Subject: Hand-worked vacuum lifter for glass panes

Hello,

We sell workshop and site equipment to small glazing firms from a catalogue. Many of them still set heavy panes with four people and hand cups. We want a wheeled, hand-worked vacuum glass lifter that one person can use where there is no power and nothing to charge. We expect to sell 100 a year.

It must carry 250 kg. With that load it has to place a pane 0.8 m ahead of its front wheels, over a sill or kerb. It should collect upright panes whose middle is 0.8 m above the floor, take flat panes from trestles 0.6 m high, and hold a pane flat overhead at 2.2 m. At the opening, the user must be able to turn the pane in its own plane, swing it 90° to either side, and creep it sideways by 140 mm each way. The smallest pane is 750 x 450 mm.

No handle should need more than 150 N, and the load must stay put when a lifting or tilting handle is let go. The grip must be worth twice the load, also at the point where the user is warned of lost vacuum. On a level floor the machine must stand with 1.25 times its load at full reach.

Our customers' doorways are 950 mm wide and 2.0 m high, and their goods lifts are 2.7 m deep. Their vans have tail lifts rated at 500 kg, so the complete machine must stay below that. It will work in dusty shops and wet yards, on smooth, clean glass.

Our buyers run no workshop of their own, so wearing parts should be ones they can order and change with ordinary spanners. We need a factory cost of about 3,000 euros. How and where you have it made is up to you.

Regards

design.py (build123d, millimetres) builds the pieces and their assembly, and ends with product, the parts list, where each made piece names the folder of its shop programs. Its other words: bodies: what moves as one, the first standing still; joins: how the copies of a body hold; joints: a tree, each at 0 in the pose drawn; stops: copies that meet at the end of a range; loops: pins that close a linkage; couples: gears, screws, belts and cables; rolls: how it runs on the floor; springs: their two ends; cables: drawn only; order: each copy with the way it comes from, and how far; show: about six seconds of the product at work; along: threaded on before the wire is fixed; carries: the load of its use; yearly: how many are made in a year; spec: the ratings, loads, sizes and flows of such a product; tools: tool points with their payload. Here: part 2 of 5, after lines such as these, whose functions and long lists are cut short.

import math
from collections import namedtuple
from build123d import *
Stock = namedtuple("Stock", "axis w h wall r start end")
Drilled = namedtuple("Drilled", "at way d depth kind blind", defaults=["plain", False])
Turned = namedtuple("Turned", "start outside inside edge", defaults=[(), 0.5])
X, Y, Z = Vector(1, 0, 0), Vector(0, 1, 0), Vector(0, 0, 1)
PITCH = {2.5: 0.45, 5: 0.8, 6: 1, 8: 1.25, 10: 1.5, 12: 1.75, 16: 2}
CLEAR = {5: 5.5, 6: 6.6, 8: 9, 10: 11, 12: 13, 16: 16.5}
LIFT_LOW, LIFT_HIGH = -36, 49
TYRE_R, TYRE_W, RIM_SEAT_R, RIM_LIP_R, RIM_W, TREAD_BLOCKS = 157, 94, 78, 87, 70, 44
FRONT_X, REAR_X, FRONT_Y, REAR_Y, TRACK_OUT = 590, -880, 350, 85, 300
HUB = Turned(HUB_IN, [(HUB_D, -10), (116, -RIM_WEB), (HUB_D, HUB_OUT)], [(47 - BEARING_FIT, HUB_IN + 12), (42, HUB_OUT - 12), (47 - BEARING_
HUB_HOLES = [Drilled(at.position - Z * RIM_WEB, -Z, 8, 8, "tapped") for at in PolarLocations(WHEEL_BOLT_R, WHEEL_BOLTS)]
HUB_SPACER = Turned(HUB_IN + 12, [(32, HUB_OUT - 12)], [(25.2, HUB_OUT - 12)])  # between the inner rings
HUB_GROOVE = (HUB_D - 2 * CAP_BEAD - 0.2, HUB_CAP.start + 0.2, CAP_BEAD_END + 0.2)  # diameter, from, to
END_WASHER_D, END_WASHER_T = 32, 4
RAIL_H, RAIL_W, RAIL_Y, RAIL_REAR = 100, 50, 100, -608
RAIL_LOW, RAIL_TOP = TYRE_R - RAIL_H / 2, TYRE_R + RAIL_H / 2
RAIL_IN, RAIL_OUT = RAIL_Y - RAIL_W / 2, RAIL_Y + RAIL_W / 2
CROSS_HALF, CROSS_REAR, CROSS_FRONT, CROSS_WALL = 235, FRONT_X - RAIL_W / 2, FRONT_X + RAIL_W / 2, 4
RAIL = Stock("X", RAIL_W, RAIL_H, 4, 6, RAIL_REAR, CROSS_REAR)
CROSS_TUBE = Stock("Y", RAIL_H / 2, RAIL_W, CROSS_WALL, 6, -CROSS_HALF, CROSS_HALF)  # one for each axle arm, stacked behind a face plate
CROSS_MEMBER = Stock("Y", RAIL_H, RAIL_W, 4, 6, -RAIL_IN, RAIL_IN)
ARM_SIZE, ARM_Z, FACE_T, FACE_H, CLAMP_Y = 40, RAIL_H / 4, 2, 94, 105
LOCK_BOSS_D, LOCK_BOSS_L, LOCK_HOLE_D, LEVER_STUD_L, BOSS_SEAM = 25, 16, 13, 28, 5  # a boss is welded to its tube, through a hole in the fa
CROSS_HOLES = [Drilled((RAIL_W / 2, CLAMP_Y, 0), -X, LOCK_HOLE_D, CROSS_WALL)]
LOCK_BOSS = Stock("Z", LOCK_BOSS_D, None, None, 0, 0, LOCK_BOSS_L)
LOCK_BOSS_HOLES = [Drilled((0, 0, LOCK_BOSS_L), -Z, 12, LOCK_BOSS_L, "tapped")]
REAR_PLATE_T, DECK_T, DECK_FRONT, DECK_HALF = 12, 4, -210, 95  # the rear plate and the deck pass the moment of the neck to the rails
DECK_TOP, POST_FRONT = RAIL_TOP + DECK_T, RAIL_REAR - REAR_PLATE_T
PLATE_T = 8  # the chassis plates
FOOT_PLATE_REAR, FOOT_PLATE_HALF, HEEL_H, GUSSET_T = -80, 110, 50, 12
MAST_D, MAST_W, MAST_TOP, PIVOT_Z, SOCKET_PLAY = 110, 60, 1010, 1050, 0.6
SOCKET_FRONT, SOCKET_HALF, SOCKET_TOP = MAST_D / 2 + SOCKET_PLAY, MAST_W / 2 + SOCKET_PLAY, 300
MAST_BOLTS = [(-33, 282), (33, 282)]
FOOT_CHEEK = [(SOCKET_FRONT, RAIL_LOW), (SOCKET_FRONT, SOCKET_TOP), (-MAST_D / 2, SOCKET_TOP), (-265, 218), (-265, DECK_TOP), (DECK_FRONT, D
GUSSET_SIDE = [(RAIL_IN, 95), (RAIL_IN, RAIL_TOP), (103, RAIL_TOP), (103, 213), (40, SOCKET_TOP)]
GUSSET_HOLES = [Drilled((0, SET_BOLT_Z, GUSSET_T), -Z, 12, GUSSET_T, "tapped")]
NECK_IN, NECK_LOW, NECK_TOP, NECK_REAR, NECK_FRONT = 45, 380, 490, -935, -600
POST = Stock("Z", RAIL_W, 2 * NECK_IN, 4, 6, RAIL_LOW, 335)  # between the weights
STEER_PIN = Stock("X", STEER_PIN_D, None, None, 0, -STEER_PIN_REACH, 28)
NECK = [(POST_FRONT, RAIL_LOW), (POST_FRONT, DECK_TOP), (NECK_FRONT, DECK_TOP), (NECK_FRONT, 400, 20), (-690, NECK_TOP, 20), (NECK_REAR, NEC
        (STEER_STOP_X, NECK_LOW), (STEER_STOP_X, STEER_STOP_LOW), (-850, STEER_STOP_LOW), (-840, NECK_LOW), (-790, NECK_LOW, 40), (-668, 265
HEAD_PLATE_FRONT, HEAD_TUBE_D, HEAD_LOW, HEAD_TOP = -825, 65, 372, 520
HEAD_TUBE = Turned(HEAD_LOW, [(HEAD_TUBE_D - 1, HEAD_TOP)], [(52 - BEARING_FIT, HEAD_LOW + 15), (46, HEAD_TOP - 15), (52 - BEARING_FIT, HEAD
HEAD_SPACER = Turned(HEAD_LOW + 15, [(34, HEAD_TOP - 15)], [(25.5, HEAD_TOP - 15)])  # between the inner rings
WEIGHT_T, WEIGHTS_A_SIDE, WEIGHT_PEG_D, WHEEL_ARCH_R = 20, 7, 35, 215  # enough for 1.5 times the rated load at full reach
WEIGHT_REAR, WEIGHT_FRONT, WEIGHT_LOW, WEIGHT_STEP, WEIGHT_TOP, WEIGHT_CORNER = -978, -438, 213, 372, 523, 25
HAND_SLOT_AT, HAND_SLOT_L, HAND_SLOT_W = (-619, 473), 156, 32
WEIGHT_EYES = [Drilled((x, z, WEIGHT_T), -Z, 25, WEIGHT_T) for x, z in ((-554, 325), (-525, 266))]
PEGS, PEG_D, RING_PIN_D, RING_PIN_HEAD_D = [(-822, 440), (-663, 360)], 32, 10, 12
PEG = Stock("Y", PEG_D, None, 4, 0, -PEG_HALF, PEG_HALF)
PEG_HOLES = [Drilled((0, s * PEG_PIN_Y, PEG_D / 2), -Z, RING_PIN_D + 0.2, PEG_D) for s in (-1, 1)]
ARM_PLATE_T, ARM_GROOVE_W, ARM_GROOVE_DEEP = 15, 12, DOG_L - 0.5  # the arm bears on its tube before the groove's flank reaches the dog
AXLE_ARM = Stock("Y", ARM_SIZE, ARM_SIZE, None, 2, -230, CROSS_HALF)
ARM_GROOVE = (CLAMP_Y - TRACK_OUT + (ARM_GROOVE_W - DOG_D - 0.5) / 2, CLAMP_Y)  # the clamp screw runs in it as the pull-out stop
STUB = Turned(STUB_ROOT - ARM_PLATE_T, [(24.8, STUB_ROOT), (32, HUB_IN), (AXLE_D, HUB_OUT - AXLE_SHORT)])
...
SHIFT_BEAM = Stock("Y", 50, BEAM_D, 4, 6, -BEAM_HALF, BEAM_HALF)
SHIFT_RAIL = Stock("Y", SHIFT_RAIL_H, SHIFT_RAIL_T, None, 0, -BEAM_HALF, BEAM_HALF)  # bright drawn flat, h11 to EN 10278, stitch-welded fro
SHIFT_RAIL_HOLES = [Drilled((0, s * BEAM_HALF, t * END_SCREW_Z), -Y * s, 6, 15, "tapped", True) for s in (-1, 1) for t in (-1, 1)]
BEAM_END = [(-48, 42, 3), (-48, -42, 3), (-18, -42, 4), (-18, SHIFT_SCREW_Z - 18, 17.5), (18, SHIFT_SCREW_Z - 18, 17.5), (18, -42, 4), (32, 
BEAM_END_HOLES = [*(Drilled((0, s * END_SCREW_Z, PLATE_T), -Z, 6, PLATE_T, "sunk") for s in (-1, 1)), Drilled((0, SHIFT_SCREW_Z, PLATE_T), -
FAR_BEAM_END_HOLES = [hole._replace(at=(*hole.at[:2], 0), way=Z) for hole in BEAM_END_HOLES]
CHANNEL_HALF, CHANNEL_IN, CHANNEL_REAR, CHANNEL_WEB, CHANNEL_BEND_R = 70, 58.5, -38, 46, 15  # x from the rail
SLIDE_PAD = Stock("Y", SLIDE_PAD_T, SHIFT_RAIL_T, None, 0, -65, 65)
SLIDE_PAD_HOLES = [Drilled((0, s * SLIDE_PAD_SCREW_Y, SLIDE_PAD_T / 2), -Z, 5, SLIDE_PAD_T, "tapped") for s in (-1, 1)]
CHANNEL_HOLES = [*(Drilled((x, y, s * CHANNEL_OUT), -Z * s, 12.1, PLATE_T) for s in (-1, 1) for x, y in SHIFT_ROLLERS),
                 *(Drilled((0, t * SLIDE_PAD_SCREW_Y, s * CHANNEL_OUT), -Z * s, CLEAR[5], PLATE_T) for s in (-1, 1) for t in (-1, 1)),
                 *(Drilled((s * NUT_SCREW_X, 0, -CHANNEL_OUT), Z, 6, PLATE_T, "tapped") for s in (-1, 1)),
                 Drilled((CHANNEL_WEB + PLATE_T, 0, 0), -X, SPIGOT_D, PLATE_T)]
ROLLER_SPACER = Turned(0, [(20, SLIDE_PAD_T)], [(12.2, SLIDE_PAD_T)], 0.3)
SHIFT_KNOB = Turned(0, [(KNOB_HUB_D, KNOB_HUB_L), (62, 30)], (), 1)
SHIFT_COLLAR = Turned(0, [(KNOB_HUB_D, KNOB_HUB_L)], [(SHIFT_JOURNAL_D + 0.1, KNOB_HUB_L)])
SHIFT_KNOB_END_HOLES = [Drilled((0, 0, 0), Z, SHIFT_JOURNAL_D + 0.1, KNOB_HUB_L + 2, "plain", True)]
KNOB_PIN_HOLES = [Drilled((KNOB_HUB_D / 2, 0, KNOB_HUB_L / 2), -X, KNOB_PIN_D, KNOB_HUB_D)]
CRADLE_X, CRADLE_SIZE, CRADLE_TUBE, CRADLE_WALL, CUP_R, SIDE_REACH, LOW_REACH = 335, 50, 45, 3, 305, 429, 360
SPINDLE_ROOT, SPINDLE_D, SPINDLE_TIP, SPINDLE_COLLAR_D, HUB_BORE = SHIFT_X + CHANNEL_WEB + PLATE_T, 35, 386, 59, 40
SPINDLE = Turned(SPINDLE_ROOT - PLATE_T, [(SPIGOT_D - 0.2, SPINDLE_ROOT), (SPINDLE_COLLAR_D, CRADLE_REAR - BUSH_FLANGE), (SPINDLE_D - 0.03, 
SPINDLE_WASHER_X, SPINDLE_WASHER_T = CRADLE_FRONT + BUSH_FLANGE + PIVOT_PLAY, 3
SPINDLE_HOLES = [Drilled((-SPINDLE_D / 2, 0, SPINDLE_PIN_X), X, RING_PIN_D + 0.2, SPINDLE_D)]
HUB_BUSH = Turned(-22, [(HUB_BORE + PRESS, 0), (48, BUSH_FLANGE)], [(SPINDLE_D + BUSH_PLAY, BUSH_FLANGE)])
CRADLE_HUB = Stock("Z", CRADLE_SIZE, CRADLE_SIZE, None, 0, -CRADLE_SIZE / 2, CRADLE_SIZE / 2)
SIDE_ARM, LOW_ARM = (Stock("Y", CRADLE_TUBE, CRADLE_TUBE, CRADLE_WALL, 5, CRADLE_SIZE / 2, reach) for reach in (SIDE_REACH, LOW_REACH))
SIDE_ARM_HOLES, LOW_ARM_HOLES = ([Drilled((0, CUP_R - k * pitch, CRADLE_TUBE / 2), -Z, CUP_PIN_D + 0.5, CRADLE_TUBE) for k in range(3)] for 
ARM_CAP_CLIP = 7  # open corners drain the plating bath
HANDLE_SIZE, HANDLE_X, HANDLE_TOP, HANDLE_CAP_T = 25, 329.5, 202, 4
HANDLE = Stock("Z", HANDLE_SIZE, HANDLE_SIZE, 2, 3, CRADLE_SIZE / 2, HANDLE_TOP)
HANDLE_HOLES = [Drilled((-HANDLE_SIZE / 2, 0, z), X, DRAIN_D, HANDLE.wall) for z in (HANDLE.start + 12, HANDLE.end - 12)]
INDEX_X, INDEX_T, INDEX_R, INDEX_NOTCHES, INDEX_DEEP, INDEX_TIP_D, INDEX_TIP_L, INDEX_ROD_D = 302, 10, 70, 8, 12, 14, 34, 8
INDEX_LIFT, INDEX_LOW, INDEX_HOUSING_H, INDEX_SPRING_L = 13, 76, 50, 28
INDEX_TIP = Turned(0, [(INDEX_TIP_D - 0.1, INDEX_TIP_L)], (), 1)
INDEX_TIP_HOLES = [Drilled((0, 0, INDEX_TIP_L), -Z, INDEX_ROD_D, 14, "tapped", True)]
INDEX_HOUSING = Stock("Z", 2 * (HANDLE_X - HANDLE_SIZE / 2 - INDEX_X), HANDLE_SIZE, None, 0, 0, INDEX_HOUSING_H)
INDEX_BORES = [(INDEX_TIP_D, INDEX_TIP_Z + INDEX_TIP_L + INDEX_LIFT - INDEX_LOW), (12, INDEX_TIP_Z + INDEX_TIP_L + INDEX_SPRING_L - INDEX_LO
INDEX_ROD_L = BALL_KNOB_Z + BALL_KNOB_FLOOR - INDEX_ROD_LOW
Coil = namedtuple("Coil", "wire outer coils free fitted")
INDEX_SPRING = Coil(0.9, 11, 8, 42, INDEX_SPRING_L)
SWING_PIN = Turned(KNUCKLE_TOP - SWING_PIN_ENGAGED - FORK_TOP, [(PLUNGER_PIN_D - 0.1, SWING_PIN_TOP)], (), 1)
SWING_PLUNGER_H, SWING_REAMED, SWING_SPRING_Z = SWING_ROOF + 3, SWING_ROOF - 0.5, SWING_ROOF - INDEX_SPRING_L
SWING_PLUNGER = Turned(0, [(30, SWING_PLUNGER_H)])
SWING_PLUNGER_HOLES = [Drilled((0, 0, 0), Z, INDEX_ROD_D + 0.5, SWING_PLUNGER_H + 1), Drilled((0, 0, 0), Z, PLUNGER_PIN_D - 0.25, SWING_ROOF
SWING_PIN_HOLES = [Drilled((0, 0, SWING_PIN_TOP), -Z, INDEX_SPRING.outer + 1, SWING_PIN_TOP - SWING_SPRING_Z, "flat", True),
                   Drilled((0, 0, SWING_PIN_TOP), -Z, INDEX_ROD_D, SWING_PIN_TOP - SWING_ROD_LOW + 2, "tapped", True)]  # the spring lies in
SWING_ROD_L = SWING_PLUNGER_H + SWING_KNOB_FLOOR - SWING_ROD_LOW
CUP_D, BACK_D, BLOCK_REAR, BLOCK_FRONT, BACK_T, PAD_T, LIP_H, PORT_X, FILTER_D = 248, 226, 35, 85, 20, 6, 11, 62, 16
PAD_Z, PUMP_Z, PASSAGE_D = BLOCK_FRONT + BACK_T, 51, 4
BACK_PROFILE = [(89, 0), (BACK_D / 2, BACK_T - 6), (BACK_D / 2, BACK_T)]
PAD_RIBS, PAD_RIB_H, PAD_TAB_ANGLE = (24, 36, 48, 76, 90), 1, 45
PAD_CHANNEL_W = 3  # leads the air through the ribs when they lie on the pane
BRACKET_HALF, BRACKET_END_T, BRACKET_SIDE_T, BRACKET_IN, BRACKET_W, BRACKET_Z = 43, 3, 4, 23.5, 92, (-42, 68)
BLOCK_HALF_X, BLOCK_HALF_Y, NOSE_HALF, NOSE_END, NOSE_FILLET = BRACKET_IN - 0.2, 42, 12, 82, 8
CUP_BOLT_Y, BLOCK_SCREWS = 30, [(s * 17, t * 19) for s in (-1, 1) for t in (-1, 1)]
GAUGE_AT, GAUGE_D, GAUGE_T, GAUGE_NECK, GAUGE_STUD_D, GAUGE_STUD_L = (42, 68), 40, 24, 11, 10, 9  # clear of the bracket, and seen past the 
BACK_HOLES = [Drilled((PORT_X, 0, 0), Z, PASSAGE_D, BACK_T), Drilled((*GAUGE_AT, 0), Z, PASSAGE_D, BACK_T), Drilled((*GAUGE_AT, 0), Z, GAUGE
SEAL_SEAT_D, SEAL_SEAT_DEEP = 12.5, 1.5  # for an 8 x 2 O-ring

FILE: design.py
# ---- Pumps: z along the barrel. The spring lies behind the piston, so that only 0.5 cm3 is left in front of it at home.
# It draws 0.75 bar in the cup with the plunger 7 out; as the cup leaks the plunger creeps out, and its warning line shows below 0.7 bar.
BARREL_D, BARREL_BORE, BARREL_SEAT, RETAINER_T, BARREL_L, PUMP_STROKE = 25, 20, 4, 2, 80, 28
BARREL_END, BARREL_SEAT_D, PISTON_D = BARREL_SEAT - RETAINER_T - BARREL_L, BARREL_D + 0.25, BARREL_BORE - 0.2
BARREL = Stock("Z", BARREL_D, None, (BARREL_D - BARREL_BORE) / 2, 0, 0, BARREL_L)
PLUNGER_X, PLUNGER_CAP_T = BARREL_END - PUMP_STROKE, 8  # plunger and piston are drawn from the underside of the cap
PISTON_CROWN, PISTON_L, PISTON_ROD_D, PISTON_STUD_D = BARREL_L - 0.5, 10.5, 8, 6
PISTON_BACK = PISTON_CROWN - PISTON_L
PISTON = Turned(0.5 - PLUNGER_CAP_T, [(PISTON_STUD_D, 0), (PISTON_ROD_D, PISTON_BACK), (PISTON_D, PISTON_CROWN)], (), 0.3)
PISTON_RELIEF, SEAL_GROOVE = (4.6, -2, 0), (14, PISTON_BACK + 2, PISTON_BACK + 7)  # diameter, from, to
PISTON_SLOT = ((-6, 6), 2, 2)  # for the screwdriver that draws the piston tight in its plunger: centres of its ends, width, depth
SPRING_SEAT_L, PUMP_STOP_D = 8, 2.5  # a screw through the barrel holds the seat, which also stops the piston
SPRING_SEAT_X = PLUNGER_X + PISTON_BACK - SPRING_SEAT_L
SPRING_SEAT = Turned(0, [(PISTON_D, SPRING_SEAT_L)], [(PISTON_ROD_D + 1, SPRING_SEAT_L)], 0.3)
SEAT_GROOVE = (14.5, SPRING_SEAT_L / 2 - 1.325, SPRING_SEAT_L / 2 + 1.325)
PUMP_STOP_X, BREATHER_D = SPRING_SEAT_X + SPRING_SEAT_L / 2, 2
BARREL_HOLES = [Drilled((BARREL_D / 2, 0, PUMP_STOP_X - BARREL_END), -X, PUMP_STOP_D, BARREL_D / 2, "tapped"),
                Drilled((BARREL_D / 2, 0, SPRING_SEAT_X - 3 - BARREL_END), -X, BREATHER_D, BARREL_D / 2)]
PUMP_SPRING = Coil(1.2, 15, 18, 98, SPRING_SEAT_X - PLUNGER_X)  # 16.5 N out, 29 N home
PLUNGER_L = SPRING_SEAT_X - BARREL_END - 0.5
PLUNGER = Turned(-PLUNGER_CAP_T, [(27, 0), (PISTON_D, PLUNGER_L)])
PLUNGER_POCKET, PLUNGER_HOLES = [Drilled((0, 0, PLUNGER_L), -Z, PUMP_SPRING.outer + 0.5, PLUNGER_L, "flat", True)], [Drilled((0, 0, -PLUNGER_CAP_T), Z, PISTON_STUD_D, PLUNGER_CAP_T, "tapped")]
WARNING_LINE = (PISTON_D - 0.8, 12, 13.5)
CHECK_D, CHECK_SEAT, CHECK_BALL_D, CHECK_LIFT = 7, 14, 6, 1  # check valve
CHECK_BALL_X = CHECK_SEAT - math.sqrt(CHECK_BALL_D**2 - PASSAGE_D**2) / 2
CHECK_SPRING = Coil(0.2, 4, 8, 6.6, 5.35)  # 0.04 N: the ball lifts at 0.03 bar

# ---- Release valves: a sprung poppet on a 4 x 2 O-ring; it opens only while its ring is pulled, with 23 N or more
VENT_D, VENT_PITCH, VENT_THREAD_L, VENT_DEEP, VENT_LIFT, VENT_SEAL_SEAT = 14, 1, 9, 14, 3, (7.9, 1.6)
VENT_FLOOR, OUTLET_D = NOSE_END - VENT_DEEP, 4
OUTLET_X = VENT_FLOOR + OUTLET_D / 2 + 0.5
AIR_HOLES = [Drilled((PORT_X, 0, BLOCK_FRONT), -Z, PASSAGE_D, BLOCK_FRONT - PUMP_Z), Drilled((OUTLET_X, 0, BLOCK_REAR), Z, OUTLET_D, PUMP_Z - BLOCK_REAR),
             *(Drilled((x, 0, PUMP_Z), way, PASSAGE_D, (VENT_FLOOR - CHECK_SEAT) / 2) for x, way in ((CHECK_SEAT, X), (VENT_FLOOR, -X)))]
POPPET_T, VENT_STEM_D, VENT_STEM_L, VENT_HEAD, VENT_RING_R = 4, 6, 31, (18, 8), 13
VENT_SPRING = Coil(1, 9, 6, 22, 14)
VENT_STEM = Turned(0, [(11, POPPET_T), (VENT_STEM_D - 0.1, VENT_STEM_L)], (), 0.3)
VENT_EYE_Z = VENT_STEM_L - 3.5
VENT_STEM_HOLES = [Drilled((VENT_STEM_D / 2, 0, VENT_EYE_Z), -X, 2.5, VENT_STEM_D)]
VENT_SCREW_TIP = POPPET_T + VENT_LIFT - VENT_DEEP  # the hollow screw guides the stem, seats the spring and ends the lift
VENT_RELIEF = (12.6, -2, 0)
VENT_SCREW_BORES = [(VENT_STEM_D, VENT_HEAD[1]), (VENT_SPRING.outer + 0.5, POPPET_T + VENT_SPRING.fitted - VENT_DEEP)]  # diameter, end

# ---- Cup brackets
PUMP_SIDE = [(-BRACKET_HALF, -30), (BRACKET_HALF, -30), (BRACKET_HALF, BRACKET_Z[1]), (14, BRACKET_Z[1]), (14, PUMP_Z - 14, 13.5), (-14, PUMP_Z - 14, 13.5), (-14, BRACKET_Z[1]), (-BRACKET_HALF, BRACKET_Z[1])]
VENT_SIDE = [(-BRACKET_HALF, 28), (-12, -13, 12), (12, -13, 12), (BRACKET_HALF, 28), (BRACKET_HALF, BRACKET_Z[1]), (20.5, BRACKET_Z[1]), (20.5, BLOCK_REAR - 1), (-20.5, BLOCK_REAR - 1),
             (-20.5, BRACKET_Z[1]), (-BRACKET_HALF, BRACKET_Z[1])]
PIN_BOSS = Stock("Z", 16, None, None, 0, 0, 10)
PIN_BOSS_HOLES = [Drilled((0, 0, PIN_BOSS.end), -Z, 10, PIN_BOSS.end, "tapped")]


# ======== Sketches and features that many pieces share

def polar(r, degrees, centre=(0, 0)):
    return centre[0] + r * math.cos(math.radians(degrees)), centre[1] + r * math.sin(math.radians(degrees))


def section(stock):
    """The cross-section of sawn stock, where it starts."""
    plane = {"X": Plane.YZ, "Y": Plane.ZX, "Z": Plane.XY}[stock.axis].offset(stock.start)
    with BuildSketch(plane) as cut:
        for less, mode in [(0, Mode.ADD)] + [(stock.wall, Mode.SUBTRACT)] * bool(stock.wall):
            if stock.h is None:
                Circle(stock.w / 2 - less, mode=mode)
            elif stock.r:
                RectangleRounded(stock.w - 2 * less, stock.h - 2 * less, stock.r - less, mode=mode)
            else:
                Rectangle(stock.w, stock.h)
    return cut.sketch


def outline(corners, plane=Plane.XY):
    """A sketch through (x, y) corners; a third number rounds that corner."""
    points = [corner[:2] for corner in corners]
    if sum(a[0] * b[1] - b[0] * a[1] for a, b in zip(points, points[1:] + points[:1])) < 0:
        points.reverse()
    with BuildSketch(plane) as sketch:
        Polygon(*points, align=None)
        for x, y, r in (corner for corner in corners if len(corner) == 3):
            fillet(sketch.vertices().sort_by_distance((x, y, 0))[0], r)
    return sketch.sketch


def wrapped(circles):
    """A sketch drawn anticlockwise and tight round (x, y, r) circles; a negative r is a hollow."""
    tangents = []
    for (ax, ay, ar), (bx, by, br) in zip(circles, circles[1:] + circles[:1]):
        normal = math.degrees(math.atan2(by - ay, bx - ax) - math.acos((ar - br) / math.hypot(bx - ax, by - ay)))
        tangents.append((polar(ar, normal, (ax, ay)), polar(br, normal, (bx, by))))
    with BuildSketch() as sketch:
        with BuildLine():
            for (a, b), (c, _) in zip(tangents, tangents[1:] + tangents[:1]):
                Line(a, b)
                if math.dist(b, c) > 1e-6:
                    TangentArc(b, c, tangent=Vector(b) - Vector(a))
        make_face()
    return sketch.sketch


def contour(piece, inside=False):
    """The (r, z) points of a turned piece's outside or bore, with a chamfer on each edge that stands out."""
    steps, sign = (piece.inside, -1) if inside else (piece.outside, 1)
    points, z = [], piece.start
    for k, (d, end) in enumerate(steps):
        floor = inside and end < piece.outside[-1][1] and k == len(steps) - 1
        before = piece.edge if k == 0 else min(piece.edge, sign * (d - steps[k - 1][0]) / 2)
        after = 0 if floor else piece.edge if k == len(steps) - 1 else min(piece.edge, sign * (d - steps[k + 1][0]) / 2)
        points += [(d / 2 - sign * before, z), (d / 2, z + before)] if before > 0.1 else [(d / 2, z)]
        points += [(d / 2, end - after), (d / 2 - sign * after, end)] if after > 0.1 else [(d / 2, end)]
        z = end
    return [point for point, last in zip(points, [(0, 0)] + points) if math.dist(point, last) > 1e-6]


def half_section(piece):
    """The sketch that a turned piece is revolved from."""
    top, bore = piece.outside[-1][1], contour(piece, inside=True)
    if not bore:
        bore = [(0, piece.start), (0, top)]
    elif bore[-1][1] < top:
        bore += [(0, bore[-1][1]), (0, top)]
    return outline(contour(piece) + bore[::-1], Plane.XZ)


def drill_depth(hole):
    """How deep the drill's full diameter goes: two pitches under a blind thread."""
    return hole.depth + 2 * PITCH[hole.d] if hole.kind == "tapped" and hole.blind else hole.depth


def drill(holes):
    """Cuts drilled, tapped, reamed and countersunk holes in the piece that is being built."""
    up = (Align.CENTER, Align.CENTER, Align.MIN)
    for hole in holes:
        d = CLEAR[hole.d] if hole.kind == "sunk" else hole.d
        core = d - PITCH[d] if hole.kind == "tapped" and hole.blind else d
        with Locations(Plane(hole.at, z_dir=hole.way)):
            Cylinder(d / 2, hole.depth, align=up, mode=Mode.SUBTRACT)
            if hole.kind == "sunk":
                Cone(1.12 * hole.d, 0, 1.12 * hole.d, align=up, mode=Mode.SUBTRACT)
            if hole.blind and hole.kind != "flat":
                Cylinder(core / 2, drill_depth(hole), align=up, mode=Mode.SUBTRACT)
                with Locations((0, 0, drill_depth(hole))):
                    Cone(core / 2, 0, 0.3 * core, align=up, mode=Mode.SUBTRACT)


def pierce(places, d):
    """Round holes through a plate that lies on the XY plane."""
    with Locations(*places):
        Hole(d / 2)


def disc(d, start, end, at=(0, 0), mode=Mode.ADD):
    with Locations((*at, (start + end) / 2)):
        Cylinder(d / 2, abs(end - start), mode=mode)


def neck(d, start, end):
    """A turned groove, down to that diameter, in the piece that is being built."""
    revolve(outline([(d / 2, start), (2 * d, start), (2 * d, end), (d / 2, end)], Plane.XZ), Axis.Z, mode=Mode.SUBTRACT)


def slab(x, y, z, mode=Mode.ADD):
    """A block between two values on each axis."""
    with Locations((sum(x) / 2, sum(y) / 2, sum(z) / 2)):
        Box(abs(x[1] - x[0]), abs(y[1] - y[0]), abs(z[1] - z[0]), mode=mode)


def slot(plane, span, width, depth):
    """A milled slot along the plane's x, sunk below it; span gives the centres of its ends."""
    with BuildSketch(plane) as path:
        with Locations((sum(span) / 2, 0)):
            SlotCenterToCenter(span[1] - span[0], width)
    extrude(path.sketch, -depth, mode=Mode.SUBTRACT)


def key_seat(key, at):
    """A keyway along z in the +x side of a shaft."""
    reach = (key.length - key.w) / 2
    slot(Plane(at, x_dir=Z, z_dir=X), (-reach, reach), key.w, key.deep)


def sawn(stock, holes=()):
    with BuildPart() as piece:
        extrude(section(stock), stock.end - stock.start)
        drill(holes)
    return piece.part


def turned(profile, holes=()):
    with BuildPart() as piece:
        revolve(half_section(profile), Axis.Z)
        drill(holes)
    return piece.part


def ring(d, bore, t):
    with BuildPart() as piece:
        disc(d, 0, t)
        Hole(bore / 2)
    return piece.part


def coil(spring):
    return ring(spring.outer, spring.outer - 2 * spring.wire, spring.fitted)


def flat(x, y, t, corner=0):
    """A rectangular plate between two values of x and of y."""
    with BuildPart() as plate:
        slab(x, y, (0, t))
        if corner:
            fillet(plate.edges().filter_by(Axis.Z), corner)
    return plate.part


def rope_groove(root_d, rim_d, z):
    """The section of a sheave's groove: a round root and flanks that open to the rim."""
    centre = (root_d / 2 + SHEAVE_GROOVE_R, z)
    rim = rim_d / 2 + 1
    ends = [polar(SHEAVE_GROOVE_R, s * (90 + ROPE_FLANK), centre) for s in (1, -1)]
    mouths = [(rim, h + s * (rim - r) * math.tan(math.radians(ROPE_FLANK))) for (r, h), s in zip(ends, (1, -1))]
    with BuildSketch(Plane.XZ) as groove:
        with BuildLine():
            ThreePointArc(ends[0], (root_d / 2, z), ends[1])
            Polyline(ends[1], mouths[1], mouths[0], ends[0])
        make_face()
    return groove.sketch


def thread_turn(root_r, crest_r):
    """One turn of the groove of a trapezoidal thread, from z = 0 on +x; it runs out 0.2 past the crest."""
    out = crest_r + math.copysign(0.2, crest_r - root_r)
    mouth = THREAD_TIP / 2 + abs(out - root_r) * math.tan(math.radians(THREAD_ANGLE / 2))
    groove = outline([(root_r, -THREAD_TIP / 2), (out, -mouth), (out, mouth), (root_r, THREAD_TIP / 2)], Plane.XZ)
    with BuildPart() as turn:
        with BuildLine():
            Helix(JACK_LEAD, JACK_LEAD, root_r)
        sweep(groove, is_frenet=True)
    return turn.part


# ======== Chassis

def make_rail():
    return sawn(RAIL)


def make_cross_tube():
    return sawn(CROSS_TUBE, CROSS_HOLES)


def make_cross_member():
    return sawn(CROSS_MEMBER)


def make_face_plate():
    with BuildPart() as plate:
        slab((-CROSS_HALF, CROSS_HALF), (-FACE_H / 2, FACE_H / 2), (0, FACE_T))
        pierce([(s * CLAMP_Y, s * ARM_Z) for s in (-1, 1)], LOCK_BOSS_D + 2 * BOSS_SEAM)
    return plate.part


def make_lock_boss():
    return sawn(LOCK_BOSS, LOCK_BOSS_HOLES)


def make_rear_plate():
    return flat((-RAIL_OUT, RAIL_OUT), (RAIL_LOW, RAIL_TOP), REAR_PLATE_T, 6)


def make_deck():
    return flat((POST_FRONT, DECK_FRONT), (-DECK_HALF, DECK_HALF), DECK_T)


def make_foot_plate():
    return flat((FOOT_PLATE_REAR, SOCKET_FRONT), (-FOOT_PLATE_HALF, FOOT_PLATE_HALF), PLATE_T)


def make_foot_cheek():
    with BuildPart() as cheek:
        extrude(outline(FOOT_CHEEK), PLATE_T)
        pierce(MAST_BOLTS, CLEAR[12])
    return cheek.part


def make_heel_plate():  # keeps the foot of the mast from kicking back
    return flat((-SOCKET_HALF, SOCKET_HALF), (RAIL_LOW, RAIL_LOW + HEEL_H), PLATE_T)


def make_mast_gusset():
    with BuildPart() as gusset:
        extrude(outline(GUSSET_SIDE + [(-y, z) for y, z in GUSSET_SIDE[::-1]]), GUSSET_T)
        drill(GUSSET_HOLES)
    return gusset.part


def make_post():
    return sawn(POST)


def make_neck_plate():
    with BuildPart() as neck:
        extrude(outline(NECK), PLATE_T)
        pierce(PEGS, PEG_D + 0.4)
    return neck.part


def make_head_plate():
    with BuildPart() as plate:
        slab((NECK_REAR - REAR_X, HEAD_PLATE_FRONT - REAR_X), (-NECK_IN, NECK_IN), (0, PLATE_T))
        Hole(HEAD_TUBE.outside[0][0] / 2 + 0.2)
    return plate.part


def make_head_tube():
    return turned(HEAD_TUBE)


def make_head_spacer():
    return turned(HEAD_SPACER)


def make_peg():
    return sawn(PEG, PEG_HOLES)


def make_sheave_cheek():
    with BuildPart() as cheek:
        extrude(wrapped([(-378, DECK_TOP, 0), (-285, DECK_TOP, 0), (*LOW_SHEAVE, SHEAVE_CHEEK_R), (*ANCHOR, 16)]), SHEAVE_CHEEK_T)
        pierce([LOW_SHEAVE, ANCHOR], CLEAR[12])
    return cheek.part


def make_rope_guard():
    with BuildPart() as guard:
        revolve(outline([(r, z) for r, s in ((GUARD_R, 1), (GUARD_R + GUARD_T, -1)) for z in (s * BANK_FORK, -s * BANK_FORK)], Plane.XZ), Axis.Z, GUARD_ARC)
    return guard.part


def make_counterweight():
    with BuildPart() as weight:
        with BuildSketch() as plan:
            add(outline([(WEIGHT_REAR, WEIGHT_TOP), (WEIGHT_REAR, WEIGHT_STEP), (REAR_X, WEIGHT_STEP), (REAR_X, WEIGHT_LOW), (WEIGHT_FRONT, WEIGHT_LOW), (WEIGHT_FRONT, WEIGHT_TOP)]))
            with Locations((REAR_X, TYRE_R)):
                Circle(WHEEL_ARCH_R, mode=Mode.SUBTRACT)
            fillet([corner for corner in plan.vertices() if abs(corner.X - REAR_X) > 1], WEIGHT_CORNER)
            with Locations(HAND_SLOT_AT):
                SlotOverall(HAND_SLOT_L, HAND_SLOT_W, mode=Mode.SUBTRACT)
        extrude(amount=WEIGHT_T)
        pierce([(x, z - (WEIGHT_PEG_D - PEG_D) / 2) for x, z in PEGS], WEIGHT_PEG_D)
        drill(WEIGHT_EYES)
    return weight.part


# ======== Running gear

def make_axle_arm():
    with BuildPart() as arm:
        extrude(section(AXLE_ARM), AXLE_ARM.end - AXLE_ARM.start)
        slot(Plane.YZ.offset(ARM_SIZE / 2), ARM_GROOVE, ARM_GROOVE_W, ARM_GROOVE_DEEP)
    return arm.part


def make_arm_plate():
    with BuildPart() as plate:
        with BuildSketch():
            RectangleRounded(RAIL_W, RAIL_H, 5)
        extrude(amount=ARM_PLATE_T)
        Hole(25.2 / 2)
    return plate.part


def make_stub_axle():
    return turned(STUB, STUB_HOLES)


def make_wheel_hub():
    with BuildPart() as hub:
        revolve(half_section(HUB), Axis.Z)
        drill(HUB_HOLES)
        neck(*HUB_GROOVE)
    return hub.part


def make_hub_spacer():
    return turned(HUB_SPACER)


def make_end_washer():
    return ring(END_WASHER_D, CLEAR[12], END_WASHER_T)

def make_steering_stem():
    with BuildPart() as stem:
        revolve(half_section(STEM), Axis.Z)
        drill(STEM_HOLES + STEM_END_HOLES)
        key_seat(TILLER_KEY, (STEM_KEY_R, 0, TILLER_Z))
    return stem.part


def make_steering_pin():
    return sawn(STEER_PIN)


def make_rear_axle():
    return turned(REAR_AXLE, REAR_AXLE_HOLES)


def make_axle_spacer():
    return turned(AXLE_SPACER)


def make_stem_spacer():
    return turned(STEM_SPACER)


def make_lock_bracket():
    with BuildPart() as bracket:
        extrude(outline(LOCK_BRACKET), BRACKET_T)
    return bracket.part


def make_lock_plate():
    with BuildPart() as plate:
        with BuildSketch():
            RectangleRounded(*LOCK_PLATE, 5)
        extrude(amount=PLATE_T)
        pierce(GridLocations(*LOCK_BOLT_PITCH, 2, 2).locations, CLEAR[8])
    return plate.part


def make_tiller_block():
    with BuildPart() as block:
        extrude(section(TILLER_BLOCK), BLOCK_SIZE)
        drill(TILLER_BLOCK_HOLES)
        slab((0, KEYWAY_TO), (-TILLER_KEY.w / 2, TILLER_KEY.w / 2), (0, BLOCK_SIZE), Mode.SUBTRACT)
    return block.part


def make_tiller():
    with BuildPart() as tiller:
        with BuildLine(Plane.XZ):
            FilletPolyline((0, 0), (-TILLER_RUN, 0), (-TILLER_RUN - TILLER_RISE, TILLER_RISE), (-TILLER_RUN - TILLER_RISE, TILLER_TOP - TILLER_Z), radius=TILLER_BEND_R)
        sweep(section(Stock("X", TILLER_WIDE, TILLER_DEEP, TILLER_WALL, TILLER_CORNER, 0, 0)))
    return tiller.part


def make_tiller_cap():
    return flat((-TILLER_DEEP / 2, TILLER_DEEP / 2), (-TILLER_WIDE / 2, TILLER_WIDE / 2), CAP_T, TILLER_CORNER)


def make_tiller_loop():
    with BuildPart() as loop:
        with BuildLine(Plane.YZ):
            FilletPolyline((0, 0), (LOOP_REACH, 0), (LOOP_REACH, -LOOP_H), (0, -LOOP_H), radius=LOOP_BEND_R)
        sweep(section(Stock("Y", LOOP_D, None, LOOP_WALL, 0, 0, 0)))
    return loop.part


def make_jack_screw():
    with BuildPart() as screw:
        revolve(half_section(JACK_SCREW), Axis.Z)
        neck(JACK_RELIEF_D, *JACK_RELIEF)
        with Locations(*((0, 0, z) for z in range(JACK_LOW - JACK_LEAD, JACK_RELIEF[0] + 1, JACK_LEAD))):
            add(thread_turn(JACK_ROOT_D / 2, JACK_D / 2), mode=Mode.SUBTRACT)
        drill(JACK_SCREW_HOLES + JACK_SCREW_END_HOLES)
    return screw.part


def make_jack_nut():
    first = JACK_NUT_LOW + (JACK_LOW - JACK_NUT_LOW + JACK_LEAD / 2) % JACK_LEAD - 2 * JACK_LEAD
    with BuildPart() as nut:
        revolve(half_section(JACK_NUT), Axis.Z)
        with Locations(*((0, 0, first + k * JACK_LEAD) for k in range(JACK_NUT_L // JACK_LEAD + 2))):
            add(thread_turn(JACK_NUT_ROOT_D / 2, (JACK_D - JACK_LEAD) / 2), mode=Mode.SUBTRACT)
    return nut.part


def channel(half, web, rear, t, r, plane):
    """The section of a bent channel that opens toward -y: inside half-width, inside of the web, tips of the flanges."""
    return outline([(-half - t, rear), (-half, rear), (-half, web, r), (half, web, r), (half, rear), (half + t, rear), (half + t, web + t, r + t), (-half - t, web + t, r + t)], plane)


def make_jack_crank():
    with BuildPart() as crank:
        extrude(channel(CRANK_INSIDE / 2, CRANK_WEB, CRANK_TOP_REACH, CRANK_T, CRANK_BEND_R, Plane.XY.offset(CRANK_ABOVE)), -CRANK_ABOVE - CRANK_L)
        extrude(outline([(CRANK_TOP_REACH, -CRANK_ABOVE), (CRANK_END_REACH, -CRANK_L), (CRANK_TOP_REACH, -CRANK_L)], Plane.YZ), CRANK_INSIDE, both=True, mode=Mode.SUBTRACT)
        drill(CRANK_HOLES)
    return crank.part


# ======== Mast and outer boom

def make_mast():
    return sawn(MAST, MAST_HOLES)


def make_mast_sleeve():
    return sawn(MAST_SLEEVE)


def make_mast_stop():
    return sawn(MAST_STOP)


def make_top_cheek():
    side = [(TOP_CHEEK_HALF, TOP_CHEEK_LOW, 0), (TOP_CHEEK_HALF - 10, TOP_CHEEK_SHOULDER - 5, 10)]
    with BuildPart() as cheek:
        extrude(wrapped(side + [(0, PIVOT_Z, TOP_CHEEK_R)] + [(-x, z, r) for x, z, r in side[::-1]]), TOP_CHEEK_T)
        drill(TOP_CHEEK_HOLES)
        pierce(MAST_EYES[2:], MAST_EYE_D)
    return cheek.part


def make_pivot_bush():
    return turned(PIVOT_BUSH)


def make_boom_boss():
    return turned(BOOM_BOSS)


def pivot_pin(profile, holes):
    with BuildPart() as pin:
        revolve(half_section(profile), Axis.Z)
        slab((PIN_FLAT, PIN_HEAD_D), (-PIN_HEAD_D, PIN_HEAD_D), (profile.start, profile.start + PIN_HEAD_T), Mode.SUBTRACT)
        drill(holes)
    return pin.part


def make_boom_pin():
    return pivot_pin(BOOM_PIN, BOOM_PIN_HOLES)


def make_pin_keeper():
    return flat((PIN_FLAT + 0.3, PIN_FLAT + 0.3 + KEEPER_W), (-KEEPER_L / 2, KEEPER_L / 2), PIN_HEAD_T, 2)


def make_outer_boom():
    lean = BOOM_H * math.tan(math.radians(MOUTH_MITRE))
    with BuildPart() as boom:
        extrude(section(OUTER_BOOM), MOUTH_X + lean - BOOM_REAR)
        extrude(outline([(MOUTH_X - lean, BOOM_H), (MOUTH_X + lean, -BOOM_H), (MOUTH_X + lean, BOOM_H)], Plane.XZ), BOOM_W, both=True, mode=Mode.SUBTRACT)
        drill(OUTER_BOOM_HOLES)
    return boom.part


def make_boom_lug():
    front, rear = (math.radians(angle) for angle in (LIFT_LOW, LIFT_HIGH))
    roots = [(-(LUG_DROP + BOOM_LOW * math.cos(angle)) / math.sin(angle), BOOM_LOW) for angle in (front, rear)]
    nose = polar(LUG_DROP / math.cos((rear - front) / 2), -90 - (LIFT_LOW + LIFT_HIGH) / 2)
    with BuildPart() as lug:
        extrude(outline([*roots, (*nose, LUG_NOSE_R)]), LUG_T)
        Hole(BOOM_BOSS.outside[0][0] / 2 + 0.15)
    return lug.part


def make_tail_plate():
    with BuildPart() as plate:
        extrude(outline(TAIL_PLATE), TAIL_T)
        pierce([TAIL_SHEAVE, TAIL_ROLLER], CLEAR[12])
    return plate.part


def make_mouth_strap():
    with BuildPart() as strap:
        extrude(outline(STRAP), STRAP_T)
    return strap.part


def make_top_strap():
    return flat((STRAP[0][0], STRAP[1][0] - 2), (-BOOM_W / 2 - STRAP_T, BOOM_W / 2 + STRAP_T), STRAP_T)


def make_bottom_strap():
    return flat(BOTTOM_STRAP_X, (-BOTTOM_STRAP_W / 2, BOTTOM_STRAP_W / 2), BOTTOM_STRAP_T)


def make_winch_plate():
    with BuildPart() as plate:
        slab(WINCH_PLATE_X, WINCH_PLATE_Y, (0, PLATE_T))
        fillet(plate.edges().filter_by(Axis.Z), 4)
        pierce(WINCH_BOLTS, CLEAR[10])
    return plate.part


def make_rating_plate():
    length, height, t = RATING_PLATE
    return flat((-length / 2, length / 2), (-height / 2, height / 2), t, 4)


def make_wear_pad():
    return turned(WEAR_PAD)


def make_sheave():
    with BuildPart() as sheave:
        revolve(half_section(SHEAVE), Axis.Z)
        revolve(rope_groove(SHEAVE_ROOT_D, SHEAVE_D, SHEAVE_GROOVE_Z), Axis.Z, mode=Mode.SUBTRACT)
    return sheave.part


def make_guide_roller():
    with BuildPart() as roller:
        revolve(half_section(GUIDE_ROLLER), Axis.Z)
        revolve(rope_groove(GUIDE_ROLLER_ROOT_D, GUIDE_ROLLER_D, 0), Axis.Z, mode=Mode.SUBTRACT)
    return roller.part


def make_shim():
    return turned(SHIM)


def make_bank_sleeve():
    return turned(BANK_SLEEVE)


# ======== Inner boom and tilt drive

def make_inner_boom():
    return sawn(INNER_BOOM, INNER_BOOM_HOLES)


def make_stop_link():
    front, rear = (STOP_SCREW_X - end for end in TELESCOPE_RANGE)
    spare = (STOP_SLOT_W - 12) / 2
    with BuildPart() as link:
        extrude(wrapped([(rear, 0, STOP_LINK_H / 2), (STOP_LINK_LAP, -STOP_LINK_H / 2, 0), (STOP_LINK_LAP, STOP_LINK_H / 2, 0)]), STOP_LINK_T)
        slot(Plane.XY.offset(STOP_LINK_T), (rear + spare, front - spare), STOP_SLOT_W, STOP_LINK_T)
    return link.part


def make_nose_plate():
    with BuildPart() as plate:
        extrude(wrapped(NOSE_PLATE), NOSE_T)
        pierce([TILT_AT], TILT_BOSS.outside[0][0] + 0.3)
    return plate.part


def make_nose_post():
    return sawn(NOSE_POST, NOSE_POST_HOLES)


def make_guide_bar():
    return sawn(GUIDE_BAR)


def make_carriage_stop():
    return sawn(CARRIAGE_STOP)


def make_tilt_boss():
    return turned(TILT_BOSS)


def make_tilt_pin():
    return pivot_pin(TILT_PIN, TILT_PIN_HOLES)


def make_screw_block():
    return sawn(SCREW_BLOCK, SCREW_BLOCK_HOLES)


def make_screw_journal():
    with BuildPart() as journal:
        revolve(half_section(JOURNAL), Axis.Z)
        neck(*JOURNAL_RELIEF)
        drill(JOURNAL_END_HOLES + LEAD_SCREW_HOLES)
        key_seat(HANDWHEEL_KEY, (HANDWHEEL_BORE / 2, 0, HANDWHEEL_KEY_Z))
    return journal.part


def trunnion_spigot():
    with BuildSketch() as spigot:
        Circle(TRUNNION_D / 2 - 0.05)
    return spigot.sketch


def make_nut_trunnion():
    with BuildPart() as trunnion:
        extrude(section(TRUNNION_BAR._replace(start=-TRUNNION_HALF)), 2 * TRUNNION_HALF)
        extrude(trunnion_spigot(), TRUNNION_BAR.end, both=True)
        drill([Drilled((TRUNNION_FACE, 0, 0), -X, NUT_D, TRUNNION_BAR.w), *TRUNNION_HOLES])
    return trunnion.part


def carriage_plate(seat):
    """A carriage plate with the seat for the nut's trunnion between two heights."""
    with BuildPart() as plate:
        extrude(wrapped(CARRIAGE_PLATE), CARRIAGE_T)
        pierce([*ROLLER_AXLES, HORN], AXLE_HOLE_D)
        drill(CARRIAGE_HOLES)
        disc(TRUNNION_D, *seat, at=(0, SCREW_Z), mode=Mode.SUBTRACT)
    return plate.part


def make_near_carriage_plate():
    return carriage_plate((0, TRUNNION_SEAT))


def make_far_carriage_plate():
    return carriage_plate((CARRIAGE_T - TRUNNION_SEAT, CARRIAGE_T))


def make_side_pad():
    with BuildPart() as pad:
        with BuildSketch():
            RectangleRounded(*SIDE_PAD[:2], 2)
        extrude(amount=SIDE_PAD[2])
        drill(SIDE_PAD_HOLES)
    return pad.part


def make_side_spacer():
    return turned(SIDE_SPACER)


def make_carriage_roller():
    return turned(CARRIAGE_ROLLER)


def make_carriage_sleeve():
    return turned(CARRIAGE_SLEEVE)


def make_push_rod():
    return sawn(PUSH_ROD)


def make_rod_eye():
    with BuildPart() as eye:
        revolve(half_section(ROD_EYE), Axis.Z)
        slab((EYE_FLAT, EYE_D), (-EYE_D, EYE_D), (-EYE_D, EYE_D), Mode.SUBTRACT)
    return eye.part


def make_eye_sleeve():
    return turned(EYE_SLEEVE)


# ======== Tilt lever

def make_lever_cheek():
    top = KNUCKLE_TOP - SWING_PLATE_T
    with BuildPart() as cheek:
        extrude(wrapped([(0, 0, CHEEK_R), (35, -KNUCKLE_TOP, 0), (KNUCKLE_FRONT, -KNUCKLE_TOP, 0), (KNUCKLE_FRONT, top, 0)]), PLATE_T)
        drill(LEVER_CHEEK_HOLES)
    return cheek.part


def make_tilt_ring():
    return ring(TILT_RING_D, PIVOT_D + 1, TILT_RING_T)


def make_swing_plate():
    rear = LEVER_FOOT_X - LEVER_SIZE / 2 - 3
    with BuildPart() as plate:
        extrude(wrapped([(rear, -KNUCKLE_HALF, 0), (SWING_X, 0, SWING_PLATE_R), (rear, KNUCKLE_HALF, 0)]), SWING_PLATE_T)
        pierce([(SWING_X, 0)], SWING_BOSS.outside[0][0] + 0.3)
        slab((rear, LEVER_FOOT_FRONT), (-LEVER_SIZE / 2 - 0.2, LEVER_SIZE / 2 + 0.2), (0, SWING_PLATE_T), Mode.SUBTRACT)
        drill(SWING_PLATE_HOLES)
    return plate.part


def make_knuckle_floor():
    with BuildPart() as plate:
        slab((LEVER_FOOT_FRONT, FLOOR_FRONT), (-TILT_SPAN / 2, TILT_SPAN / 2), (0, PLATE_T))
        pierce([(SWING_X, 0)], SWING_BOSS.outside[0][0] + 0.3)
    return plate.part


def make_swing_boss():
    return turned(SWING_BOSS)


def make_swing_sleeve():
    return turned(SWING_SLEEVE)


def make_lever_foot():
    return sawn(LEVER_FOOT)


def make_lever_step():
    return sawn(LEVER_STEP)


def make_lever_horn():
    return sawn(LEVER_HORN)


def make_lever_gusset():
    with BuildPart() as gusset:
        extrude(outline(LEVER_GUSSET), LEVER_GUSSET_T)
    return gusset.part


def make_lever_lug():
    front = LEVER_HORN_X
    with BuildPart() as lug:
        extrude(wrapped([(*LEVER_PIN, LEVER_LUG_R), (front, LEVER_PIN[1] - LEVER_LUG_R, 0), (front, LEVER_PIN[1] + LEVER_LUG_R, 0)]), LEVER_LUG_T)
        pierce([LEVER_PIN], CLEAR[12])
    return lug.part


def make_lever_cap():
    return flat((-LEVER_SIZE / 2, LEVER_SIZE / 2), (-LEVER_SIZE / 2, LEVER_SIZE / 2), CAP_T, LEVER_HORN.r)


# ======== Swing fork and side shift

def make_fork_plate():
    with BuildPart() as plate:
        extrude(outline(FORK_PLATE), PLATE_T)
        Hole(CLEAR[16] / 2)
        drill(FORK_HOLES)
    return plate.part


def make_fork_back():
    return flat((-FORK_TOP, FORK_TOP), (-FORK_HALF, FORK_HALF), PLATE_T)


def make_swing_plunger():
    with BuildPart() as body:
        revolve(half_section(SWING_PLUNGER), Axis.Z)
        drill(SWING_PLUNGER_HOLES)
        disc(PLUNGER_PIN_D, 0, SWING_REAMED, mode=Mode.SUBTRACT)
    return body.part


def make_swing_pin():
    return turned(SWING_PIN, SWING_PIN_HOLES)


def make_swing_rod():
    return turned(Turned(0, [(INDEX_ROD_D, SWING_ROD_L)]))


def make_shift_beam():
    return sawn(SHIFT_BEAM)


def make_shift_rail():
    return sawn(SHIFT_RAIL, SHIFT_RAIL_HOLES)


def beam_end(holes):
    with BuildPart() as plate:
        extrude(outline(BEAM_END), PLATE_T)
        drill(holes)
    return plate.part


def make_near_beam_end():
    return beam_end(BEAM_END_HOLES)


def make_far_beam_end():
    return beam_end(FAR_BEAM_END_HOLES)

def make_shift_channel():
    with BuildPart() as slide:
        extrude(channel(CHANNEL_IN, CHANNEL_WEB, CHANNEL_REAR, PLATE_T, CHANNEL_BEND_R, Plane.ZX), CHANNEL_HALF, both=True)
        drill(CHANNEL_HOLES)
    return slide.part


def make_slide_pad():
    return sawn(SLIDE_PAD, SLIDE_PAD_HOLES)


def make_roller_spacer():
    return turned(ROLLER_SPACER)


def make_shift_knob():
    return turned(SHIFT_KNOB, SHIFT_KNOB_END_HOLES + KNOB_PIN_HOLES)


def make_shift_collar():
    return turned(SHIFT_COLLAR, KNOB_PIN_HOLES)


# ======== Cradle

def make_spindle():
    return turned(SPINDLE, SPINDLE_HOLES)


def make_index_plate():
    with BuildPart() as plate:
        with BuildSketch():
            Circle(INDEX_R)
            Circle(SPINDLE_COLLAR_D / 2 + 0.15, mode=Mode.SUBTRACT)
            with PolarLocations(INDEX_R, INDEX_NOTCHES):
                Rectangle(2 * INDEX_DEEP, INDEX_TIP_D + 0.4, mode=Mode.SUBTRACT)
        extrude(amount=INDEX_T)
    return plate.part


def make_spindle_washer():
    return ring(48, SPINDLE_D + 0.4, SPINDLE_WASHER_T)


def make_cradle_hub():
    with BuildPart() as hub:
        extrude(section(CRADLE_HUB), CRADLE_SIZE)
        Hole(HUB_BORE / 2)
    return hub.part


def make_hub_bush():
    return turned(HUB_BUSH)


def make_side_arm():
    return sawn(SIDE_ARM, SIDE_ARM_HOLES)


def make_low_arm():
    return sawn(LOW_ARM, LOW_ARM_HOLES)


def make_arm_cap():
    with BuildPart() as cap:
        with BuildSketch() as plan:
            Rectangle(CRADLE_TUBE - 2 * CRADLE_WALL - 0.2, CRADLE_TUBE - 2 * CRADLE_WALL - 0.2)
            chamfer(plan.vertices(), ARM_CAP_CLIP)
        extrude(amount=CAP_T)
    return cap.part


def make_handle():
    return sawn(HANDLE, HANDLE_HOLES)


def make_handle_cap():
    front = HANDLE_X + HANDLE_SIZE / 2 - INDEX_X
    with BuildPart() as cap:
        extrude(wrapped([(0, 0, HANDLE_SIZE / 2), (front, -HANDLE_SIZE / 2, 0), (front, HANDLE_SIZE / 2, 0)]), HANDLE_CAP_T)
        Hole(INDEX_ROD_D / 2 + 0.3)
    return cap.part


def make_index_housing():
    with BuildPart() as housing:
        extrude(section(INDEX_HOUSING), INDEX_HOUSING_H)
        for d, depth in INDEX_BORES:
            disc(d, 0, depth, mode=Mode.SUBTRACT)
    return housing.part


def make_index_tip():
    return turned(INDEX_TIP, INDEX_TIP_HOLES)


def make_index_rod():
    return turned(Turned(0, [(INDEX_ROD_D, INDEX_ROD_L)]))


def make_index_spring():
    return coil(INDEX_SPRING)


# ======== Cups

def make_cup_pad():
    rim, back = CUP_D / 2, BACK_D / 2
    ribs = [point for r in PAD_RIBS[::-1] for point in ((r + 1.8, PAD_T), (r + 0.8, PAD_T + PAD_RIB_H), (r - 0.8, PAD_T + PAD_RIB_H), (r - 1.8, PAD_T))]
    with BuildPart() as pad:
        revolve(outline([(0, 0), (back, 0), (back, -5), (back + 4, -5), (rim, 3), (rim, LIP_H - 1), (rim - 0.5, LIP_H), (rim - 2, LIP_H), (back - 4, PAD_T), *ribs, (0, PAD_T)], Plane.XZ), Axis.Z)
        with BuildSketch(Plane.XY.offset(1)):  # the tab that lifts the lip
            with Locations(polar(rim, PAD_TAB_ANGLE)):
                RectangleRounded(18, 26, 6, rotation=PAD_TAB_ANGLE)
        extrude(amount=5)
        channel_side = [(PAD_CHANNEL_W / 2, PAD_T), (PAD_CHANNEL_W / 2 + 2 * PAD_RIB_H, PAD_T + 2 * PAD_RIB_H)]
        extrude(outline(channel_side + [(-y, z) for y, z in channel_side[::-1]], Plane.YZ.offset(PAD_RIBS[0] - 4)), PAD_RIBS[-1] - PAD_RIBS[0] + 8, mode=Mode.SUBTRACT)
        pierce([(PORT_X, 0)], FILTER_D - 0.5)
        pierce([GAUGE_AT], PASSAGE_D)
    return pad.part


def make_cup_back():
    with BuildPart() as back:
        revolve(outline([(0, 0), *BACK_PROFILE, (0, BACK_T)], Plane.XZ), Axis.Z)
        drill(BACK_HOLES)
    return back.part


def pump_block_plan():
    half = [(-BLOCK_HALF_X, BLOCK_HALF_Y, 2), (BLOCK_HALF_X, BLOCK_HALF_Y, 2), (BLOCK_HALF_X, NOSE_HALF, NOSE_FILLET), (NOSE_END, NOSE_HALF, 2)]
    return outline(half + [(x, -y, r) for x, y, r in half[::-1]], Plane.XY.offset(BLOCK_REAR))


def make_pump_block():
    """Air goes from the cup's port through the check valve to the barrel; the release valve shuts the passage's other end."""
    with BuildPart() as block:
        extrude(pump_block_plan(), BLOCK_FRONT - BLOCK_REAR)
        pierce(BLOCK_SCREWS, CLEAR[6])
        disc(SEAL_SEAT_D, BLOCK_FRONT - SEAL_SEAT_DEEP, BLOCK_FRONT, (PORT_X, 0), Mode.SUBTRACT)
        drill(AIR_HOLES)
        with Locations(Plane.YZ.shift_origin((0, 0, PUMP_Z))):
            for d, start, end in ((BARREL_SEAT_D, -BLOCK_HALF_X, BARREL_SEAT), (CHECK_D, BARREL_SEAT, CHECK_SEAT), (VENT_D - VENT_PITCH, VENT_FLOOR, NOSE_END),
                                  (VENT_SEAL_SEAT[0], VENT_FLOOR - VENT_SEAL_SEAT[1], VENT_FLOOR), (VENT_D, NOSE_END - VENT_THREAD_L, NOSE_END)):
                disc(d, start, end, mode=Mode.SUBTRACT)
        drill([Drilled((-BLOCK_HALF_X, s * CUP_BOLT_Y, PUMP_Z), X, CLEAR[8], 2 * BLOCK_HALF_X) for s in (-1, 1)])
    return block.part


def make_barrel():
    return sawn(BARREL, BARREL_HOLES)


def make_valve_retainer():
    return ring(BARREL_D - 0.4, 3, RETAINER_T)


def make_plunger():
    with BuildPart() as plunger:
        revolve(half_section(PLUNGER), Axis.Z)
        neck(*WARNING_LINE)
        drill(PLUNGER_POCKET + PLUNGER_HOLES)
    return plunger.part


def make_piston():
    with BuildPart() as piston:
        revolve(half_section(PISTON), Axis.Z)
        neck(*SEAL_GROOVE)
        neck(*PISTON_RELIEF)
        slot(Plane.XY.offset(PISTON_CROWN), *PISTON_SLOT)
    return piston.part


def make_spring_seat():
    with BuildPart() as seat:
        revolve(half_section(SPRING_SEAT), Axis.Z)
        neck(*SEAT_GROOVE)
    return seat.part


def make_pump_spring():
    return coil(PUMP_SPRING)


def make_check_spring():
    return coil(CHECK_SPRING)


def make_vent_screw():
    across, height = VENT_HEAD
    with BuildPart() as screw:
        hexagon(across, 0, height)
        revolve(half_section(Turned(VENT_SCREW_TIP, [(VENT_D, 0)])), Axis.Z)
        neck(*VENT_RELIEF)
        for d, end in VENT_SCREW_BORES:
            disc(d, VENT_SCREW_TIP, end, mode=Mode.SUBTRACT)
    return screw.part


def make_vent_stem():
    return turned(VENT_STEM, VENT_STEM_HOLES)


def make_vent_spring():
    return coil(VENT_SPRING)


def make_bracket_end():
    with BuildPart() as plate:
        with BuildSketch():
            with Locations((0, sum(BRACKET_Z) / 2)):
                RectangleRounded(BRACKET_W, BRACKET_Z[1] - BRACKET_Z[0], 4)
            RectangleRounded(CRADLE_TUBE + 1.4, CRADLE_TUBE + 1.4, 3, mode=Mode.SUBTRACT)
        extrude(amount=BRACKET_END_T)
    return plate.part


def make_pump_side():
    with BuildPart() as plate:
        extrude(outline(PUMP_SIDE), BRACKET_SIDE_T)
        pierce([(s * CUP_BOLT_Y, PUMP_Z) for s in (-1, 1)], CLEAR[8])
    return plate.part


def make_vent_side():
    with BuildPart() as plate:
        extrude(outline(VENT_SIDE), BRACKET_SIDE_T)
        pierce([(s * CUP_BOLT_Y, PUMP_Z) for s in (-1, 1)], CLEAR[8])
        Hole(PIN_BOSS.w / 2 + 0.15)
    return plate.part


def make_pin_boss():
    return sawn(PIN_BOSS, PIN_BOSS_HOLES)


# ======== Bought parts

HEXAGON = {6: (10, 4, 5.2), 8: (13, 5.3, 6.8), 10: (16, 6.4, 8.4), 12: (18, 7.5, 10.8), 16: (24, 10, 14.8)}  # across flats, head, nut


def hexagon(across, start, end, at=(0, 0)):
    with BuildSketch(Plane((*at, start))) as head:
        RegularPolygon(across / 2, 6, major_radius=False)
    extrude(head.sketch, end - start)


def hex_bolt(d, length):
    with BuildPart() as bolt:
        hexagon(HEXAGON[d][0], 0, HEXAGON[d][1])
        disc(d, -length, 0)
    return bolt.part


def nut(d, height=None, collar=0):
    across, _, full = HEXAGON[d]
    with BuildPart() as piece:
        hexagon(across, 0, height or full)
        if collar:
            disc(0.9 * across, full, full + collar)
        Hole(d / 2)
    return piece.part


def lock_nut(d):
    return nut(d, collar=0.3 * d)


def cap_screw(d, length):
    with BuildPart() as screw:
        disc({2.5: 4.5, 5: 8.5, 6: 10}[d], 0, d)
        disc(d, -length, 0)
    return screw.part
